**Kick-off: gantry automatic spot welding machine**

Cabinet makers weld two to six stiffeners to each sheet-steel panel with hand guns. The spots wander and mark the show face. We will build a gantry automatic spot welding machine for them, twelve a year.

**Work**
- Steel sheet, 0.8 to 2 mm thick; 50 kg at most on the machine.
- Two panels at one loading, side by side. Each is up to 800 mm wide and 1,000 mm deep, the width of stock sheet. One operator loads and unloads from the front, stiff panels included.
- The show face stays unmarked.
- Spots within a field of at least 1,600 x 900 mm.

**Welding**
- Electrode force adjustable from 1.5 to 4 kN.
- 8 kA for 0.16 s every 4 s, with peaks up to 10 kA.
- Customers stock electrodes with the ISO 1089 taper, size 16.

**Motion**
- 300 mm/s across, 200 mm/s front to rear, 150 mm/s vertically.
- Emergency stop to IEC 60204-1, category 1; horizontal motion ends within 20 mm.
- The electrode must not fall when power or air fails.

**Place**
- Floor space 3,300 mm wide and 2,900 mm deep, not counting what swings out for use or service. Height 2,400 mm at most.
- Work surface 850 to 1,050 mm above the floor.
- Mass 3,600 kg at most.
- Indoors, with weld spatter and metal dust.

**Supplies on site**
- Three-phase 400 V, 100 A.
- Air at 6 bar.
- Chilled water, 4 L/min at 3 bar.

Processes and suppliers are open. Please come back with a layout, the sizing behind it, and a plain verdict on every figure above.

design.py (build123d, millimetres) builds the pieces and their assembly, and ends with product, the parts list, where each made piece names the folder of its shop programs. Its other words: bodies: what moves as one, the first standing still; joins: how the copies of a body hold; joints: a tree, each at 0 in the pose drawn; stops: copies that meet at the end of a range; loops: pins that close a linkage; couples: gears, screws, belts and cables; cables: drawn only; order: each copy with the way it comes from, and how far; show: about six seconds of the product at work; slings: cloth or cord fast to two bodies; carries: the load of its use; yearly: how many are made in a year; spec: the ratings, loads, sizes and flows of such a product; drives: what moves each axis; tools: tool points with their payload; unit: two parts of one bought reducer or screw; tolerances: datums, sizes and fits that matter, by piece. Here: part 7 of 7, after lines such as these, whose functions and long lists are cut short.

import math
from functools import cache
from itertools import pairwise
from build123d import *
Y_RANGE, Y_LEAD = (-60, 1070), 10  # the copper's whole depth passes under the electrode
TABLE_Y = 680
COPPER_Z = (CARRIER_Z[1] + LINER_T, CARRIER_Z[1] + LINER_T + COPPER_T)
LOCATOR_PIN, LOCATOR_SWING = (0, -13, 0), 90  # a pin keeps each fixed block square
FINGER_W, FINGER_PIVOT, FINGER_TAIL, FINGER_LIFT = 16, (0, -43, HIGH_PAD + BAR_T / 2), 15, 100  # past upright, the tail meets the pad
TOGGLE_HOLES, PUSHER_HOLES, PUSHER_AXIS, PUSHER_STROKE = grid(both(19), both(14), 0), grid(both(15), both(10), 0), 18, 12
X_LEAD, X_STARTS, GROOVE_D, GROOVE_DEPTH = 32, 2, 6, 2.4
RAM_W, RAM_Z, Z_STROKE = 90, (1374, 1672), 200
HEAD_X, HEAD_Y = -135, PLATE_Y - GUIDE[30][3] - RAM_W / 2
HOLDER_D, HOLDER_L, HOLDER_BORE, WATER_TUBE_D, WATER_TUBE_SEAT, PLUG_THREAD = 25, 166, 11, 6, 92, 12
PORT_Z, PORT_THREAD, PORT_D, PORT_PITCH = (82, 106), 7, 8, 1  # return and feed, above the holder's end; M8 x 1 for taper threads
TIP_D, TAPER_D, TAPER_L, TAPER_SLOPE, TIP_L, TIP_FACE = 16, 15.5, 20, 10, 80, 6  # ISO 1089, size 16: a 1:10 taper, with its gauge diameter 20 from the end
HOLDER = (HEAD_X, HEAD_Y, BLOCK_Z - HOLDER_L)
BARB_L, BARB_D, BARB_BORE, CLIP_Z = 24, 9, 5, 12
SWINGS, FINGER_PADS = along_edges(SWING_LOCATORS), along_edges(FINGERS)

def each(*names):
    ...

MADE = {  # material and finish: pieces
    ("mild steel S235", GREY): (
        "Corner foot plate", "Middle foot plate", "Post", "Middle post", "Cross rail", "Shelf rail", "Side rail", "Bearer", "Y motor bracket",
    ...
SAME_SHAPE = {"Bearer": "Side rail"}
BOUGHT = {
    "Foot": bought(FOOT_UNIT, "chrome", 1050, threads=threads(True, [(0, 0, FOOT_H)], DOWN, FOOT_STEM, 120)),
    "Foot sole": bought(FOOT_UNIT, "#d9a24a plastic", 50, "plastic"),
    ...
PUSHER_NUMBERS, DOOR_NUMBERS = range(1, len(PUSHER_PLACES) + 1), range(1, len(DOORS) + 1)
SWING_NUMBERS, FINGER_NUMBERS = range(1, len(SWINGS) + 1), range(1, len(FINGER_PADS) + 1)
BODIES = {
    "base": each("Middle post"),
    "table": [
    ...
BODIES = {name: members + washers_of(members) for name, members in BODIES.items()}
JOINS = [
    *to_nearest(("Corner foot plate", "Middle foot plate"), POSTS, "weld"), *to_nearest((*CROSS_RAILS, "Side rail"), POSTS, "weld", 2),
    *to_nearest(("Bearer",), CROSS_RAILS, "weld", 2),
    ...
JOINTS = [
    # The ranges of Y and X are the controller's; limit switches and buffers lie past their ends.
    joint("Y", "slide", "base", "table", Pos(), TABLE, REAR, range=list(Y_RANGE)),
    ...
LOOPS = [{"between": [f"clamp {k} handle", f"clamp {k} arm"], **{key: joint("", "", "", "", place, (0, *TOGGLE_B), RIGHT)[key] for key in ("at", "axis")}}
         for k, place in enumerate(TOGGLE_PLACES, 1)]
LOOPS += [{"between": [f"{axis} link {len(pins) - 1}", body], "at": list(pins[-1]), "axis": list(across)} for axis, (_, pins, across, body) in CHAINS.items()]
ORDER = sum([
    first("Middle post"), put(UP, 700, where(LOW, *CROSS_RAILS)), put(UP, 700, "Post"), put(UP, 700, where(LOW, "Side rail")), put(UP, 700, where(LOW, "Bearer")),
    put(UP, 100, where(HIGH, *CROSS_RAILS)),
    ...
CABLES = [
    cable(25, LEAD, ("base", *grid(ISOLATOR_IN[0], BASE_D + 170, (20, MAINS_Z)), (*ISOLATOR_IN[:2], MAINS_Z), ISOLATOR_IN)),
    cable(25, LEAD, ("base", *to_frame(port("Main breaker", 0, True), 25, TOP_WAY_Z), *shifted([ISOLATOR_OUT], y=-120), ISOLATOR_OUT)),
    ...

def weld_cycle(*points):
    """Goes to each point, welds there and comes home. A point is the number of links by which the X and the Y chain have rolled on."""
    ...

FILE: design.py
product = {
    "name": "Gantry automatic spot welding machine",
    "yearly": 12,
    "pieces": {name: {"folder": SAME_SHAPE.get(name, name).lower().replace(" ", "_"), "material": material, "finish": finish}
               for (material, finish), names in MADE.items() for name in names} | BOUGHT,
    "bodies": BODIES,
    "joins": JOINS,
    "joints": JOINTS,
    "loops": LOOPS,
    "stops": [
        *[{"joint": "Z", "at": end, "between": ["Piston rod-1", "Cylinder-1"]} for end in (0, Z_STROKE)],
        *[{"joint": f"pusher {k}", "at": end, "between": [f"Pusher plunger-{k}", f"Pusher body-{k}"]} for k in PUSHER_NUMBERS for end in (0, PUSHER_STROKE)],
        *[{"joint": f"locator {k}", "at": end, "between": [f"Swing locator-{k}", pin]}
          for k, pin in enumerate(each("Locator pin")[-len(SWINGS):], 1) for end in (0, LOCATOR_SWING)],
        *[{"joint": f"finger {k}", "at": end, "between": [f"Gauge finger-{k}", f"Finger pad-{k}"]} for k in FINGER_NUMBERS for end in (0, FINGER_LIFT)],
    ],
    "couples": [
        {"follows": "Y screw", "drive": "Y", "ratio": -360 / Y_LEAD, "between": ["Y ball screw-1", "Y ball nut-1"], "unit": True},
        {"follows": "X screw", "drive": "X", "ratio": -360 / X_LEAD, "between": ["X ball screw-1", "X ball nut-1"], "unit": True},
        {"follows": "X rotor", "drive": "X screw", "between": ["Motor pulley-1", "Screw pulley-1"], "belt": "Belt-1"},
    ],
    "drives": [  # the screws pass 90% of the motors' torque; the cylinder's forces are at 5 and 6 bar
        {"joint": "Y", "by": ["Y motor-1", "Y rotor-1"], "rated": 5370, "peak": 5370, "speed": 200, "brake": False},  # the drive limits the torque to 9.5 N m, to spare the fixed support's bearings
        {"joint": "X", "by": ["X motor-1", "X rotor-1"], "rated": 845, "peak": 2520, "speed": 300, "brake": False},
        {"joint": "Z", "by": ["Cylinder-1", "Piston rod-1"], "rated": 3900, "peak": 4700, "speed": 150, "brake": False},  # without power the valve lifts the ram; without air, the pilot check in the cylinder's lower port holds it up
    ],
    "tools": [{"on": "Electrode-1", "at": [HEAD_X, HEAD_Y, HOLDER[2] - TIP_L], "payload_kg": 0},
              {"on": "Copper plate-1", "at": [0, TABLE_Y, COPPER_Z[1]], "payload_kg": 50}],
    "slings": [["Shunt sleeve-1", "carriage", "ram"]],
    "cables": CABLES,
    "order": ORDER,
    "tolerances": {"together": [["Carrier", "Y nut bracket"]]},  # both dowel holes are reamed 8 H7 from above, once the table runs freely and the bracket's screws are tight
    "show": weld_cycle((-3, 4), (-3, 7), (4, 8)),
    "carries": [{"on": ["Copper plate-1"], "newtons": 4400}],  # the work's weight and the electrode's force
    "spec": {"grams": 2900000, "volts": 400, "watts": 50000,
             "flows": [{"of": "water", "bar": 3, "bore": 2,
                        **{end: [HEAD_X + HOLDER_D / 2 + BARB_L - 2, HEAD_Y, HOLDER[2] + z] for end, z in zip(("out", "in"), PORT_Z)}}]},
}
